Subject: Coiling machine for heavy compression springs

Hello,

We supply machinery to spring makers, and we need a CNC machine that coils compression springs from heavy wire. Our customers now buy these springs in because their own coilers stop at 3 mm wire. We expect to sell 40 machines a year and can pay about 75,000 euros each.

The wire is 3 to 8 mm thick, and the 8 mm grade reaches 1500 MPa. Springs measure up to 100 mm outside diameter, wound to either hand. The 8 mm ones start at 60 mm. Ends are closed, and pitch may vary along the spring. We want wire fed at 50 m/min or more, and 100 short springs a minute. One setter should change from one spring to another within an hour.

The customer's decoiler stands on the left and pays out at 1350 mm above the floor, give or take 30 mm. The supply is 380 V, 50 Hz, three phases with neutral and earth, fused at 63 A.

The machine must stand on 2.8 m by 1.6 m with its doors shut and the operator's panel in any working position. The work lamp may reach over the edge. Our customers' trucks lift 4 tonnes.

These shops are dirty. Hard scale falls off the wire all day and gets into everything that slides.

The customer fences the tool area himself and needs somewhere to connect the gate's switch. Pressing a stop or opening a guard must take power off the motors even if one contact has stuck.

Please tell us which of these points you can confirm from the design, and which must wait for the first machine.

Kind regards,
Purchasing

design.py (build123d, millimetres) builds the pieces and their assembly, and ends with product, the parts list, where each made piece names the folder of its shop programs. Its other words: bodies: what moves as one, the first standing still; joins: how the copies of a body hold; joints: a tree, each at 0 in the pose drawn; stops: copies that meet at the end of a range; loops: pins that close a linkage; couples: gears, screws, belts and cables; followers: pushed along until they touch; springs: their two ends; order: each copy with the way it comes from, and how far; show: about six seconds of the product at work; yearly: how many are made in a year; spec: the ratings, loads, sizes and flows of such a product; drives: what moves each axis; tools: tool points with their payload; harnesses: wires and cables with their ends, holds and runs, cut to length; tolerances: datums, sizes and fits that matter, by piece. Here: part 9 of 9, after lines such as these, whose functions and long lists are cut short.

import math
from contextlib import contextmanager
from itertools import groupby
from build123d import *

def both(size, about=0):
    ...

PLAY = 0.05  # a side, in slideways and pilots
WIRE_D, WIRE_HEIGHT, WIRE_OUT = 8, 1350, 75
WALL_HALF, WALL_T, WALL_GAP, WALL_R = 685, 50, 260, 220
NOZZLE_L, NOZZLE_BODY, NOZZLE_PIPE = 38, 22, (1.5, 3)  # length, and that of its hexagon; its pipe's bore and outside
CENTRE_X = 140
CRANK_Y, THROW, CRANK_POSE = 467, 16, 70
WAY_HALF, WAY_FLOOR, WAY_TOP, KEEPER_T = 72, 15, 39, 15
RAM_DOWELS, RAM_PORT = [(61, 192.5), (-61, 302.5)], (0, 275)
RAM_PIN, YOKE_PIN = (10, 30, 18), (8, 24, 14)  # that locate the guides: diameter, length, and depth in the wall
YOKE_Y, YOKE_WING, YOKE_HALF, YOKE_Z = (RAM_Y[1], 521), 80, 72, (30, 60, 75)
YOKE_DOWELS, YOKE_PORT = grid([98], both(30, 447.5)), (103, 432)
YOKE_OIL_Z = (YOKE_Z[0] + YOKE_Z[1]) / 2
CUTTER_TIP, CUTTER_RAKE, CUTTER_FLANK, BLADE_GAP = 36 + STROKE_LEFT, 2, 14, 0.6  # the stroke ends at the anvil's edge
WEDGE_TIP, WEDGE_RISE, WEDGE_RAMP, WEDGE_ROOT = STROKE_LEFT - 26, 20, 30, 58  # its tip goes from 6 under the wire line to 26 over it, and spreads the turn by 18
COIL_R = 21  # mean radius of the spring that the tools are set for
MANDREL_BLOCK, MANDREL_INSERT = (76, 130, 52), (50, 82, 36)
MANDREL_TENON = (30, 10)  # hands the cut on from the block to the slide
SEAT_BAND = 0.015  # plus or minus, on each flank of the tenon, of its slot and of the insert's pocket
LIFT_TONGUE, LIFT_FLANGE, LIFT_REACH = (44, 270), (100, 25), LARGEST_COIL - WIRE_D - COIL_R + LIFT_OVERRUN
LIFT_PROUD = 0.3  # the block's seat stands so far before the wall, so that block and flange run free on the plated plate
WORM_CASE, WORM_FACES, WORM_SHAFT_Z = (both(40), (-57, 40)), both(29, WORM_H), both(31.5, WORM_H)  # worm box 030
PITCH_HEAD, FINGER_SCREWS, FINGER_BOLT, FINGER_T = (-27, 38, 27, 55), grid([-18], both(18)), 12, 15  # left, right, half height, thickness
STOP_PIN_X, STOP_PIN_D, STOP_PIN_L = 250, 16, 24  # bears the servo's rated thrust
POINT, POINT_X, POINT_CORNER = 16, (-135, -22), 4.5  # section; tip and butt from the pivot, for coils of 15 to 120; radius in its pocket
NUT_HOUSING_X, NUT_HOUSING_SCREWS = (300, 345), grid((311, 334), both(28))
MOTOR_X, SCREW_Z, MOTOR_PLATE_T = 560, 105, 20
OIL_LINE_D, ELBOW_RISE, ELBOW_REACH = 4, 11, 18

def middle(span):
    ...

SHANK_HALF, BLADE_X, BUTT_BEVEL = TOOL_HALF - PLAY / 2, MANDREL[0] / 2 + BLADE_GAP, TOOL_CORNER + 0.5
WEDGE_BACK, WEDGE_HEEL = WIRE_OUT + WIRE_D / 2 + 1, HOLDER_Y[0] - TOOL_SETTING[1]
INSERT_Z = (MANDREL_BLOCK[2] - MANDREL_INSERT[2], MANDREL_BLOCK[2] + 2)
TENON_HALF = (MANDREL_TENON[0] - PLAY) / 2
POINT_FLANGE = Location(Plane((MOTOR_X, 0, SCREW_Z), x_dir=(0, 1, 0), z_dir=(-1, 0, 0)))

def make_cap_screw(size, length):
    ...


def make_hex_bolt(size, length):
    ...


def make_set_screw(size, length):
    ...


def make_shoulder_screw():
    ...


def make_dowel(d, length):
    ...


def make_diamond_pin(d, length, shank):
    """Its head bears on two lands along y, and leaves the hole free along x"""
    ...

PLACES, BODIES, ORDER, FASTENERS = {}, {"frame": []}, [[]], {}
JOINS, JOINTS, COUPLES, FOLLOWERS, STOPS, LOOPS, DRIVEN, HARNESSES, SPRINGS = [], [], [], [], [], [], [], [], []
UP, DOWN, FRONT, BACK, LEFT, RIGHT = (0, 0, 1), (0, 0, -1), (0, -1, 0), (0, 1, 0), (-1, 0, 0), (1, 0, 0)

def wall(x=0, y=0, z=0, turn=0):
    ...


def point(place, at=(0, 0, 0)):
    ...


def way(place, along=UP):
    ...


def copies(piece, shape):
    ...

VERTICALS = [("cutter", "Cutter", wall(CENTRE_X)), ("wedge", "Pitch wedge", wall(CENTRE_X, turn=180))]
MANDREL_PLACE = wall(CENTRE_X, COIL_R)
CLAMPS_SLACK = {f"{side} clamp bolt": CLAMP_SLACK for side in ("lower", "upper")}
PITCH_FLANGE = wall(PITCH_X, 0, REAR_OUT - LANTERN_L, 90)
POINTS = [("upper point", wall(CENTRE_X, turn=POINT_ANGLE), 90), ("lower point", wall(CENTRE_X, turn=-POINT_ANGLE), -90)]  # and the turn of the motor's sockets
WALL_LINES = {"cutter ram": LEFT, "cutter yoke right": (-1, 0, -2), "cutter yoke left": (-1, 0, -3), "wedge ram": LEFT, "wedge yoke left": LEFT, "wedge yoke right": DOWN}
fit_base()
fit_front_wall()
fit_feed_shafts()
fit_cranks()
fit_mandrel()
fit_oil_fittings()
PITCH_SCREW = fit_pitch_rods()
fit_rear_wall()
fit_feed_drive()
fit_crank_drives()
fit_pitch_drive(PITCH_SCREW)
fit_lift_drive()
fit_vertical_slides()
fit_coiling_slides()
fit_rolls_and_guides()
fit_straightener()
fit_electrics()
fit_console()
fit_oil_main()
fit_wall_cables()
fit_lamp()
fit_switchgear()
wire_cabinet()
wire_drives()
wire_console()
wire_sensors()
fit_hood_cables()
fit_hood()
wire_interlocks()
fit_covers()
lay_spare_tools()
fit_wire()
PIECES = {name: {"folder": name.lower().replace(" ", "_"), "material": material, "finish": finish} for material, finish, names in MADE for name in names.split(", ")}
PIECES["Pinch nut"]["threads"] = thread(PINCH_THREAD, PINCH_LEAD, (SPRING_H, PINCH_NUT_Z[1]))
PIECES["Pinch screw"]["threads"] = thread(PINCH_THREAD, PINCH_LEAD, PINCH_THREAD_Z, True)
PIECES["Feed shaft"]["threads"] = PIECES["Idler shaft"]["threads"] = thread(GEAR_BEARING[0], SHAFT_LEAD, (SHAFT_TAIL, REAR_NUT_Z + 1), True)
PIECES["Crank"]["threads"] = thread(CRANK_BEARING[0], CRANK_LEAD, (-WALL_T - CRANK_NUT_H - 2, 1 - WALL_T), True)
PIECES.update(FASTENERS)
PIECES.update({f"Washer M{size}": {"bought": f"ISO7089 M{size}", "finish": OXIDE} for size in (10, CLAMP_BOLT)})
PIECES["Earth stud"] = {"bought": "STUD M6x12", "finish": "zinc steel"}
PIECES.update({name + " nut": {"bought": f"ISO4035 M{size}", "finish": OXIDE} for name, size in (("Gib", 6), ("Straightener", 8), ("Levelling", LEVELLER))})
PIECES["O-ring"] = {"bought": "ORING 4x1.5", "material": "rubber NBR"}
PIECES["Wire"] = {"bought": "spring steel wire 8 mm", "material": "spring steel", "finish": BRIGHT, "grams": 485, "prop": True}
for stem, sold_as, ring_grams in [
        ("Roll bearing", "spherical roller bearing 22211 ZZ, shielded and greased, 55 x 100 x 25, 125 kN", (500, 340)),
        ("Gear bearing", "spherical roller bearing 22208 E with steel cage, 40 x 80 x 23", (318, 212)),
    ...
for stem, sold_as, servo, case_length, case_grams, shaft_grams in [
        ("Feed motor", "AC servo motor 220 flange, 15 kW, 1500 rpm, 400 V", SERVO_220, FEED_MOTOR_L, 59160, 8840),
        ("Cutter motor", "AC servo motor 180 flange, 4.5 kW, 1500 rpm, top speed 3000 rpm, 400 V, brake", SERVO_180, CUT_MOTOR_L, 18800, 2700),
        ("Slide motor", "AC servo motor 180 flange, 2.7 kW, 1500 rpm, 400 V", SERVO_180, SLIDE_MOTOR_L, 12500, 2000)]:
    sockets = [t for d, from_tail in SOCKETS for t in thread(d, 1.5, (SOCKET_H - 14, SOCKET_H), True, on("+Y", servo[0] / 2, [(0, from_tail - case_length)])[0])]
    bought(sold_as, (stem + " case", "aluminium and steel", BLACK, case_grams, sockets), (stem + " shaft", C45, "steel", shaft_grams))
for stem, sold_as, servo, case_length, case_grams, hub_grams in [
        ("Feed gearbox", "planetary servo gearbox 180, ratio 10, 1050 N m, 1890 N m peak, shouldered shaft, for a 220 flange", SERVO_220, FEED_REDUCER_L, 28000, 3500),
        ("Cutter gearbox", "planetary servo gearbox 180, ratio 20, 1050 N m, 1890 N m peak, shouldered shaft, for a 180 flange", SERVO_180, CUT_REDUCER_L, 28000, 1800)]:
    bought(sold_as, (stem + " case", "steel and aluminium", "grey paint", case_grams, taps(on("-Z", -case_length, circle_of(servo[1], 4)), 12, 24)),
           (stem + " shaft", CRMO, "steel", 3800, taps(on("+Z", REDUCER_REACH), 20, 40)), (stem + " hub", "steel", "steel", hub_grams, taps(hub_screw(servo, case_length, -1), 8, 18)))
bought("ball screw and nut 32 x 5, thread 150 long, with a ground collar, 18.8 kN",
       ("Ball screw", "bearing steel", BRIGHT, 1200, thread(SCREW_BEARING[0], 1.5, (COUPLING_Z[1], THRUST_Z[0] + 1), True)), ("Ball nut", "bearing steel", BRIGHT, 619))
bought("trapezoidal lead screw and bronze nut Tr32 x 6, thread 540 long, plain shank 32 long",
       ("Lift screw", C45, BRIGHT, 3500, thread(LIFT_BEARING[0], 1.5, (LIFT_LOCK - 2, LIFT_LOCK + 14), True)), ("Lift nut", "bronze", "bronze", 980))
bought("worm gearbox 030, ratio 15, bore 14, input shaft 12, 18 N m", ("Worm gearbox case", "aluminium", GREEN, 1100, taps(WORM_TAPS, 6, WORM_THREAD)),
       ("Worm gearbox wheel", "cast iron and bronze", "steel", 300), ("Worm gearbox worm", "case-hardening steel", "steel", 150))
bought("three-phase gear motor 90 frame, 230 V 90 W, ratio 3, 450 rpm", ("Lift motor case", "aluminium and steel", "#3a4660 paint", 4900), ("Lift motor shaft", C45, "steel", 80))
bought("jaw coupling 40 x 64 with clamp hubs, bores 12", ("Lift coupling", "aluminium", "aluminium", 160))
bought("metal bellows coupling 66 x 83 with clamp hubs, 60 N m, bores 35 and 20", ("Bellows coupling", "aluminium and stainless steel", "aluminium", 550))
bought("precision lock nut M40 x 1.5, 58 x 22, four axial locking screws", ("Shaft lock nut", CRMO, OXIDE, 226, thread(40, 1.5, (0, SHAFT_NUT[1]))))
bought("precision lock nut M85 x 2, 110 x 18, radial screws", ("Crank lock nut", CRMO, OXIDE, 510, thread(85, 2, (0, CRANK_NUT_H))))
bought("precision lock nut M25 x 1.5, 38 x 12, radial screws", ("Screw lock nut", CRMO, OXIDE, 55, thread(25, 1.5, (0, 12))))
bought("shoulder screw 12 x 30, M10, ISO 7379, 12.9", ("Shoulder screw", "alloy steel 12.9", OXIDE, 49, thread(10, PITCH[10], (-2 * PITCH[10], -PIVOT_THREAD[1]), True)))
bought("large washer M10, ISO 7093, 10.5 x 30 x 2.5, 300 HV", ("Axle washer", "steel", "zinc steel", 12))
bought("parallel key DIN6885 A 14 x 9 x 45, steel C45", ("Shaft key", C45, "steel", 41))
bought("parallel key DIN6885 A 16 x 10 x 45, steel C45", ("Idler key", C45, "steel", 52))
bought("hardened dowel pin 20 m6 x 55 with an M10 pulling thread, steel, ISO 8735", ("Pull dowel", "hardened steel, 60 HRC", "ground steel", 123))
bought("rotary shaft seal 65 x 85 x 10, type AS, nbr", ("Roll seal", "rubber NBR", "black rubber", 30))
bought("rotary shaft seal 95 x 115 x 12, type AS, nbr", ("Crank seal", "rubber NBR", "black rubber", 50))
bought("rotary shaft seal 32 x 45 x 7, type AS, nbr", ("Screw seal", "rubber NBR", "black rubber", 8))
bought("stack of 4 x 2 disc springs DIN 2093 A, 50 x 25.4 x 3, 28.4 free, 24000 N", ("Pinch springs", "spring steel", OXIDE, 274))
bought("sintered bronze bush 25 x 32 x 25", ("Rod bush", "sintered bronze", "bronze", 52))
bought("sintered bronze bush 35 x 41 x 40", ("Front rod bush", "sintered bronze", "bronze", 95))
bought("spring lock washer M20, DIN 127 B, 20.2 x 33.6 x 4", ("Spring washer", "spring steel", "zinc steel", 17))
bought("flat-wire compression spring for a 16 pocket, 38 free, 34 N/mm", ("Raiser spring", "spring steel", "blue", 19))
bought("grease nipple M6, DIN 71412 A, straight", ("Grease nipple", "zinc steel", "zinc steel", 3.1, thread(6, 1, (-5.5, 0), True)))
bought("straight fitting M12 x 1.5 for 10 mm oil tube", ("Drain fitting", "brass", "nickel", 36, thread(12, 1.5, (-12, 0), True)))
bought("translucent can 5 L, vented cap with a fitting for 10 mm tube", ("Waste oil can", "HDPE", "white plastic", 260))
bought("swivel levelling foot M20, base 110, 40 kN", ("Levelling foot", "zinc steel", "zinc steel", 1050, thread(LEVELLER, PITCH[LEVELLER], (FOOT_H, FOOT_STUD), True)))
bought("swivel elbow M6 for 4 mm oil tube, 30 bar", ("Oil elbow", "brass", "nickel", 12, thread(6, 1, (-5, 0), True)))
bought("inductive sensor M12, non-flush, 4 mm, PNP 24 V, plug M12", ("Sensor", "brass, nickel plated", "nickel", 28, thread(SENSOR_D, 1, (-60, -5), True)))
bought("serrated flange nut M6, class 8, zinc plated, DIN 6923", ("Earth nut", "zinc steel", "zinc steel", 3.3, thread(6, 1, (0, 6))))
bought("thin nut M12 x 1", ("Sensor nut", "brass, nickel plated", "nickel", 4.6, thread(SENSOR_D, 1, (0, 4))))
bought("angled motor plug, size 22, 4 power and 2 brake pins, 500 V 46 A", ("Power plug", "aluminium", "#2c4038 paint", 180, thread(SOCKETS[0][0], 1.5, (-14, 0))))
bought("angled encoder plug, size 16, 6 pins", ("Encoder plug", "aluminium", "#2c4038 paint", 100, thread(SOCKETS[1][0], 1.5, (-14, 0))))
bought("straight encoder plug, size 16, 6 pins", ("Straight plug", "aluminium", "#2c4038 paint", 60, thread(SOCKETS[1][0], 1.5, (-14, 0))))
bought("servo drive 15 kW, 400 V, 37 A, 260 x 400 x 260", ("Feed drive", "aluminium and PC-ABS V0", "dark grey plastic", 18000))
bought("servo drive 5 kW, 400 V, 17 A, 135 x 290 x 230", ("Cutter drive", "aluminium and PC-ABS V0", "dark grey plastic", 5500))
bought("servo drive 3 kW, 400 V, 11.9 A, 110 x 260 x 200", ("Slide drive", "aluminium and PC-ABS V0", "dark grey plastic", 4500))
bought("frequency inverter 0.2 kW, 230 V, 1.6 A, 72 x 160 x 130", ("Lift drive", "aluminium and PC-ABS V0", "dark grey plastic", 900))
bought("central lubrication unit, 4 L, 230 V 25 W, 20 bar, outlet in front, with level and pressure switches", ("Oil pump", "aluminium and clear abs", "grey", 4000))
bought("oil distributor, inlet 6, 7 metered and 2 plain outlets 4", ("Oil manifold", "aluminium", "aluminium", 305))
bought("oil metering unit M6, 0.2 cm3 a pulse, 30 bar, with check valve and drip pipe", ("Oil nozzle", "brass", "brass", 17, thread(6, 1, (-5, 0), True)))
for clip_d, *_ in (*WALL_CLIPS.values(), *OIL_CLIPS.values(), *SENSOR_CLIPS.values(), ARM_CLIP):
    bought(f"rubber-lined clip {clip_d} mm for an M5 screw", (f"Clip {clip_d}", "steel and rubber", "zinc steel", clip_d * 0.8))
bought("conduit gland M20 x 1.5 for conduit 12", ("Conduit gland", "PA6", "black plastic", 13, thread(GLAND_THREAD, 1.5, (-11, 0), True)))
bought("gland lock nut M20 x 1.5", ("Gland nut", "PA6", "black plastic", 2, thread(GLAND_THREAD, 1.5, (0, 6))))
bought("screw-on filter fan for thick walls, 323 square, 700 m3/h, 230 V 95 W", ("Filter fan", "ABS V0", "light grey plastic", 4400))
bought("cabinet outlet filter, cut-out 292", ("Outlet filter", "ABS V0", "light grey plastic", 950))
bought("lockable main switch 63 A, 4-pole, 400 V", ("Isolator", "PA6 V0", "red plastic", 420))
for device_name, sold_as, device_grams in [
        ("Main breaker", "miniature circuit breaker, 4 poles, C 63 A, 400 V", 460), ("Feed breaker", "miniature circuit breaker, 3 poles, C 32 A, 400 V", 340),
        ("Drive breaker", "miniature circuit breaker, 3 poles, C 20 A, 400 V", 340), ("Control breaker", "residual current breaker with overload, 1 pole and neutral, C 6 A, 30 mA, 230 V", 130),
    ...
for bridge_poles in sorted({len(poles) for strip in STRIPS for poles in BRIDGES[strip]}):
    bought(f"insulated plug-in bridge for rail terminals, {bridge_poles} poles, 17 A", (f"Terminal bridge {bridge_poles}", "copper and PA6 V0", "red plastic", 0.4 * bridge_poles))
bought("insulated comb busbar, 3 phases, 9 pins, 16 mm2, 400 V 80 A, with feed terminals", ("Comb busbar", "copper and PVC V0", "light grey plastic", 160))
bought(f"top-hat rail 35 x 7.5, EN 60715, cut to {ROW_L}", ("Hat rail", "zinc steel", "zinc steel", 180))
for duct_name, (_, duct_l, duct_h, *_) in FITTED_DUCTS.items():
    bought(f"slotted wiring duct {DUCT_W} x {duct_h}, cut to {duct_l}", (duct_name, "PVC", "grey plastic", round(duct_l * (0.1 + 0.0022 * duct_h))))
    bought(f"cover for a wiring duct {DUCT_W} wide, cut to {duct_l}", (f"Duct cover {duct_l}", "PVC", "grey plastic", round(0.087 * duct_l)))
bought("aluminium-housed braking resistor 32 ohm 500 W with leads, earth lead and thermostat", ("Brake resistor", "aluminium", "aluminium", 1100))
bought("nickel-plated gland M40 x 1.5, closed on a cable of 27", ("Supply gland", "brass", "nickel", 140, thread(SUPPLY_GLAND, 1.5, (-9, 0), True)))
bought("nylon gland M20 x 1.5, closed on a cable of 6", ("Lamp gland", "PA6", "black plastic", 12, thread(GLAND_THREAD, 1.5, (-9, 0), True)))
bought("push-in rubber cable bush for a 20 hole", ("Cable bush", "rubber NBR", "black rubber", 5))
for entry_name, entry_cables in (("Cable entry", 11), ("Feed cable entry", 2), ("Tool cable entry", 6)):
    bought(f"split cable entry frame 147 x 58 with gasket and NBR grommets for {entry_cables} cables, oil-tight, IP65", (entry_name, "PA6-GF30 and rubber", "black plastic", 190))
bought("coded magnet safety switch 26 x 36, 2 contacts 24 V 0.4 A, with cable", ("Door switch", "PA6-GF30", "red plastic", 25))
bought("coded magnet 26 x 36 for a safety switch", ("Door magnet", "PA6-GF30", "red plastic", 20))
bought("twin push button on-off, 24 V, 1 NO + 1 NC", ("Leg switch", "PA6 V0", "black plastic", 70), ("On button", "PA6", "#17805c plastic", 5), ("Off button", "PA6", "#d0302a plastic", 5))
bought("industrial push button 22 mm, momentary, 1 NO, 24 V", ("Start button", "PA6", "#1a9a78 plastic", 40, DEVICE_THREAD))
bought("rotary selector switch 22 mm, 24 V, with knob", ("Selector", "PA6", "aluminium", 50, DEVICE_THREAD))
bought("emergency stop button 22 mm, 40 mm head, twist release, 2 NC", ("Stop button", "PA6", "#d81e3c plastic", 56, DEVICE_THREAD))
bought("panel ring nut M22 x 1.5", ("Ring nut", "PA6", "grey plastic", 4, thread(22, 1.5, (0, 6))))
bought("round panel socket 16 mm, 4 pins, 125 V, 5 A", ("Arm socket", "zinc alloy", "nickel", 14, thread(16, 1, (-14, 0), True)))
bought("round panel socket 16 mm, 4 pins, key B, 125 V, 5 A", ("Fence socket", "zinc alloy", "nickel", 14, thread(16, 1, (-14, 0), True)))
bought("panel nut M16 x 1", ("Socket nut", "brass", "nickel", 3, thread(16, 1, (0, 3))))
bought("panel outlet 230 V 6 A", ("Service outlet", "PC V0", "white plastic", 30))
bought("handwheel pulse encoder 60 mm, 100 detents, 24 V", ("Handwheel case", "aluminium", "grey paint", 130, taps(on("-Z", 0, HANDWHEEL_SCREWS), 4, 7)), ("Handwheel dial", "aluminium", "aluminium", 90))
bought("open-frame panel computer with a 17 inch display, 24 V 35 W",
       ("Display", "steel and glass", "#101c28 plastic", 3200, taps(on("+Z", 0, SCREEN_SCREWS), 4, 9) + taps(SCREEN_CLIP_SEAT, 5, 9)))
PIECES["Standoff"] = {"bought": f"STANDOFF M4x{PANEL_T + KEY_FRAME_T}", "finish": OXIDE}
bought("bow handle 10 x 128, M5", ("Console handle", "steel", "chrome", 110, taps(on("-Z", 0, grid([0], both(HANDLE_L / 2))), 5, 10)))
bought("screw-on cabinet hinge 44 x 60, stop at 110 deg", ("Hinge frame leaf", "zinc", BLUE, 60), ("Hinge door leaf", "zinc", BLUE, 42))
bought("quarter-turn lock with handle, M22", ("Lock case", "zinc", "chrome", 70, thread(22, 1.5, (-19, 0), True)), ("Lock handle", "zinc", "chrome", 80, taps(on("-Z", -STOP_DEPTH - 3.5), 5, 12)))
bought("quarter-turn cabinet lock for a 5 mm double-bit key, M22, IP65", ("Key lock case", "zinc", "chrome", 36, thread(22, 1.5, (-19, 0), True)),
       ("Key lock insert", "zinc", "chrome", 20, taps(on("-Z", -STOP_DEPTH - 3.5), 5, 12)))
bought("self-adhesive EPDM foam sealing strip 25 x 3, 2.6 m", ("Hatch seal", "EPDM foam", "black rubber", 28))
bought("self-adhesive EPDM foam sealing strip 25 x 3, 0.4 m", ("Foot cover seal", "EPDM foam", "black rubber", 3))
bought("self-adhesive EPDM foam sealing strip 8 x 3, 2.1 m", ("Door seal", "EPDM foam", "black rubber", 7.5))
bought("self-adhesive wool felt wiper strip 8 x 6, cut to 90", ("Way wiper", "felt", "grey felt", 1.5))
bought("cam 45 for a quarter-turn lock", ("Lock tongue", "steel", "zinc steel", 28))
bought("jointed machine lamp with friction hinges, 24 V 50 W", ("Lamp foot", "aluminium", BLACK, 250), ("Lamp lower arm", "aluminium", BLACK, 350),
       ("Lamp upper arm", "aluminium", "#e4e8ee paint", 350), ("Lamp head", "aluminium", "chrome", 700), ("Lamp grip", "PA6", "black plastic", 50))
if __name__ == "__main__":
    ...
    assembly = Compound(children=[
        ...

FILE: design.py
        *copies("Cap screw M6x16", make_cap_screw(6, 16)),  # Cap screw M6x16
        *copies("Cap screw M6x20", make_cap_screw(6, 20)),  # Cap screw M6x20
        *copies("Cap screw M6x25", make_cap_screw(6, 25)),  # Cap screw M6x25
        *copies("Cap screw M8x20", make_cap_screw(8, 20)),  # Cap screw M8x20
        *copies("Cap screw M8x25", make_cap_screw(8, 25)),  # Cap screw M8x25
        *copies("Cap screw M8x30", make_cap_screw(8, 30)),  # Cap screw M8x30
        *copies("Cap screw M8x35", make_cap_screw(8, 35)),  # Cap screw M8x35
        *copies("Cap screw M8x40", make_cap_screw(8, 40)),  # Cap screw M8x40
        *copies("Cap screw M8x45", make_cap_screw(8, 45)),  # Cap screw M8x45
        *copies("Cap screw M10x20", make_cap_screw(10, 20)),  # Cap screw M10x20
        *copies("Cap screw M10x25", make_cap_screw(10, 25)),  # Cap screw M10x25
        *copies("Cap screw M10x30", make_cap_screw(10, 30)),  # Cap screw M10x30
        *copies("Cap screw M10x45", make_cap_screw(10, 45)),  # Cap screw M10x45
        *copies("Cap screw M10x55", make_cap_screw(10, 55)),  # Cap screw M10x55
        *copies("Cap screw M10x60", make_cap_screw(10, 60)),  # Cap screw M10x60
        *copies("Cap screw M10x80", make_cap_screw(10, 80)),  # Cap screw M10x80
        *copies("Cap screw M12x35", make_cap_screw(12, 35)),  # Cap screw M12x35
        *copies("Cap screw M12x45", make_cap_screw(12, 45)),  # Cap screw M12x45
        *copies("Cap screw M12x55", make_cap_screw(12, 55)),  # Cap screw M12x55
        *copies("Cap screw M12x80", make_cap_screw(12, 80)),  # Cap screw M12x80
        *copies("Cap screw M12x110", make_cap_screw(12, 110)),  # Cap screw M12x110
        *copies("Cap screw M16x40", make_cap_screw(16, 40)),  # Cap screw M16x40
        *copies("Cap screw M20x45", make_cap_screw(20, 45)),  # Cap screw M20x45
        *copies("Cap screw M20x300", make_cap_screw(20, 300)),  # Cap screw M20x300
        *copies("Dowel 6x12", make_dowel(6, 12)),  # Dowel 6x12
        *copies("Dowel 8x24", make_dowel(*YOKE_PIN[:2])),  # Dowel 8x24
        *copies("Diamond pin 8x24", make_diamond_pin(*YOKE_PIN)),  # Diamond pin 8x24
        *copies("Dowel 10x30", make_dowel(*RAM_PIN[:2])),  # Dowel 10x30
        *copies("Diamond pin 10x30", make_diamond_pin(*RAM_PIN)),  # Diamond pin 10x30
        *copies("Dowel 10x50", make_dowel(10, 50)),  # Dowel 10x50
        *copies("Dowel 16x24", make_dowel(STOP_PIN_D, STOP_PIN_L)),  # Dowel 16x24
        *copies("Dowel 16x50", make_dowel(16, 50)),  # Dowel 16x50
        *copies("Hex bolt M8x35", make_hex_bolt(8, 35)),  # Hex bolt M8x35
        *copies("Set screw M6x8", make_set_screw(6, 8)),  # Set screw M6x8
        *copies("Set screw M6x30", make_set_screw(6, 30)),  # Set screw M6x30
        *copies("Set screw M8x10", make_set_screw(8, 10)),  # Set screw M8x10
        *copies("Set screw M8x16", make_set_screw(8, 16)),  # Set screw M8x16
        *copies("Set screw M10x8", make_set_screw(10, 8)),  # Set screw M10x8
        *copies("Set screw M10x16", make_set_screw(10, 16)),  # Set screw M10x16
        *copies("Set screw M10x30", make_set_screw(10, 30)),  # Set screw M10x30
        *copies("Set screw M12x16", make_set_screw(12, 16)),  # Set screw M12x16
        *copies("Set screw M16x60", make_set_screw(16, 60)),  # Set screw M16x60
        *copies("Shoulder screw", make_shoulder_screw()),  # Shoulder screw
    ])

product = {
    "name": "CNC spring coiling machine",
    "yearly": 40,

    "pieces": PIECES,
    "bodies": BODIES,
    "joins": JOINS,
    "joints": JOINTS,
    "stops": STOPS,
    "loops": LOOPS,
    "springs": SPRINGS,
    "couples": COUPLES,
    "followers": FOLLOWERS,
    "drives": DRIVEN,
    "tools": [{"on": "Mandrel-1", "at": point(MANDREL_PLACE, (0, COIL_R - WIRE_D / 2, WIRE_OUT)), "payload_kg": 5},  # the heaviest spring
              {"on": "Cutter-1", "at": point(VERTICALS[0][2], (-BLADE_X, CUTTER_TIP, WIRE_OUT)), "payload_kg": 0},
              {"on": "Pitch wedge-1", "at": point(VERTICALS[1][2], (BLADE_X, WEDGE_TIP, WEDGE_BACK)), "payload_kg": 0},
              {"on": "Pitch finger-1", "at": point(wall(CENTRE_X - COIL_R, COIL_R, PITCH_HEAD[3] + FINGER_T)), "payload_kg": 0},
              *[{"on": f"Coiling point-{k}", "at": point(place, (POINT_X[0], 0, WIRE_OUT)), "payload_kg": 0} for k, place in enumerate(PLACES["Coiling point"], 1)]],
    # Supply: 3 x 380 V + N + PE, 63 A, 5 x 25: gland, isolator, main breaker, contactors K1 and K2 in series, comb busbar, and a breaker for each group of drives.
    # Feed motor 15 kW: C32, 10 mm2, feed drive with its braking resistor, 4 x 10. Cutter and wedge motors 4.5 kW with 24 V brakes: C20, 4 mm2, cutter drives,
    # 4 x 4 + 2 x 0.75. Upper point, lower point and push pitch motors 2.7 kW: C20, 4 mm2, slide drives, 4 x 1.5. Each absolute encoder: 6 x 0.25 to its drive.
    # 220 V, 4 A from the lift breaker, behind both contactors: lift drive (lift motor 90 W, 4 x 0.5).
    # 220 V, 6 A from the control breaker, ahead of the contactors: 24 V supply, fan, outlet, oil pump through its relay; 3 x 0.75.
    # 24 V, 10 A through the circuit protector: drives' logic and brakes 6 A; controller and safety relay 2 A; console 4 A; sockets, sensors and lamp 4 A.
    # Both stop buttons, both hood doors and the fence socket, where the gate's switch joins pins 1-2 and 3-4, lie in the safety relay's two channels. Its three contacts drop K1,
    # drop K2, and take the enable off all seven drives; it resets only when both contactors are open, and nothing has power again until On latches K1. Off drops both.
    # The drive bay's doors open with the cabinet key only, and the switchgear's hatch is screwed on.
    # Plug-in bridges: mains strip 1-3 (L) and 4-6 (N); sensor strip 1-5 (24 V) and 6-10 (0 V); door strip 2-3 and 6-7.
    # Each servo drive has its own 10 mm2 earth wire, and each other unit its own thinner one, to a terminal of the earth block; the braking resistor's goes with its leads to the feed drive.
    # Base, walls and console arm have an earth screw each; a 6 mm2 strap earths each door and the hatch; the hood's strips are bare where they are bolted to the rear wall.
    # The braking resistor's thermostat trips the feed drive, whose ready contact lies in the contactor's coil circuit.
    # Controller inputs: 1 start, 2 and 3 mode, 4 and 5 handwheel, 6 to 9 probe, sorter, tangle and decoiler sockets, 10 oil level and pressure,
    # 11 and 12 cranks at rest, 13 and 14 lift's ends, 15 guards shut.
    # Outputs: decoiler, lift up and down, oil. One bus chains the six servo drives; Ethernet goes to the panel computer, and USB from that to the keyboard.
    "harnesses": HARNESSES,
    "tolerances": {
        "Mandrel block": {"general": "ISO 2768-mK", "datums": [[0, -MANDREL_TENON[0], LIFT_PROUD], [0, -TENON_HALF, -MANDREL_TENON[1] / 2], [-MANDREL_INSERT[0] / 2, 0, middle(INSERT_Z)]],
                          "features": [{"at": at, "place": SEAT_BAND} for side in both(1) for at in (
                              [0, side * TENON_HALF, -MANDREL_TENON[1] / 2], [side * MANDREL_INSERT[0] / 2, 0, middle(INSERT_Z)], [0, side * MANDREL_INSERT[1] / 2, middle(INSERT_Z)])]},
        "Mandrel slide": {"general": "ISO 2768-mK", "datums": [[0, -MANDREL_TENON[0], LIFT_PROUD], [0, -MANDREL_TENON[0] / 2, -MANDREL_TENON[1] / 2], [PLAY - LIFT_TONGUE[0] / 2, 0, -WALL_T / 2]],
                          "features": [{"at": [0, y, -MANDREL_TENON[1] / 2], "place": SEAT_BAND} for y in both(MANDREL_TENON[0] / 2)]},
        "together": [["Mandrel slide", "Lift arm"], ["Point guide", "Motor bracket"]],  # both dowels of these pairs carry load, so both are round
    },
    "order": ORDER[0],
    "show": [
        {"move": {"upper point": -26.5, "lower point": -51, "wedge": -CRANK_POSE}, "seconds": 0.6},
        {"move": {"feed": -150}, "seconds": 0.3, "steady": True},
        {"move": {"feed": -300, "wedge": 180 - CRANK_POSE}, "seconds": 0.3, "steady": True},
        {"move": {"feed": -650}, "seconds": 0.7, "steady": True},
        {"move": {"feed": -850, "wedge": -CRANK_POSE}, "seconds": 0.4, "steady": True},
        {"move": {"cutter": 360}, "seconds": 0.7},
        {"move": {"feed": -1100, "push pitch": 18}, "seconds": 0.5, "steady": True},
        {"move": {"feed": -1400}, "seconds": 0.6, "steady": True},
        {"move": {"feed": -1600, "push pitch": 0}, "seconds": 0.4, "steady": True},
        {"move": {"cutter": 720}, "seconds": 0.7},
        {"move": {"upper point": 0, "lower point": 0, **CLAMPS_SLACK}, "seconds": 0.6},
        {"move": {"mandrel lift": -4}, "seconds": 1.4},
    ],
    "spec": {
        "size": [2420, 1365, 2320],
        "grams": 3500000,
        "volts": 380,
        "watts": 32500,
        "mates": [["Motor bracket-1", "servo 180 input", point(POINTS[0][1] * POINT_FLANGE), way(POINTS[0][1], RIGHT)],
                  ["Pitch lantern-1", "servo 180 input", point(PITCH_FLANGE), BACK],
                  ["Nut housing-1", "nut housing 32", point(POINTS[0][1], (NUT_HOUSING_X[1], 0, SCREW_Z)), way(POINTS[0][1], RIGHT)],
                  ["Feed pinion-1", "keyed hub 55"],
                  ["Worm seat-1", "worm box 030 drive", point(PLACES["Worm seat"][0], (0, 0, WORM_FACES[0])), UP]],
        "flows": [{"of": "mineral oil", "bar": 20, "bore": 2, "in": point(PLACES["Oil elbow"][k], (ELBOW_REACH - 1, 0, ELBOW_RISE)), "out": point(VERTICALS[0][2], outlet)}
                  for k, outlet in enumerate([(*RAM_PORT, WAY_FLOOR - 2), (YOKE_WING + 2, YOKE_PORT[1], YOKE_OIL_Z)])]
                 + [{"of": "mineral oil", "bar": 20, "bore": 1, "in": point(elbow, (ELBOW_REACH - 1, 0, ELBOW_RISE)), "out": point(PLACES["Oil nozzle"][k], (0, 0, NOZZLE_L - 1))}
                    for elbow, k in zip(PLACES["Oil elbow"][len(WALL_LINES):], (0, -1))],
        "work": [{"drive": "cutter", "by": "motor", "out": "cutter ram", "travel": 2 * THROW, "newtons": 53000, "rated": 1580000}],  # the servo's peak, for the 30 ms of a cut
        "loads": [{"on": "Mandrel-1", "newtons": 53000, "way": DOWN, "at": point(MANDREL_PLACE, (0, COIL_R - WIRE_D / 2, WIRE_OUT))},
                  {"joint": "feed", "newton_metres": 925}],
    },
}
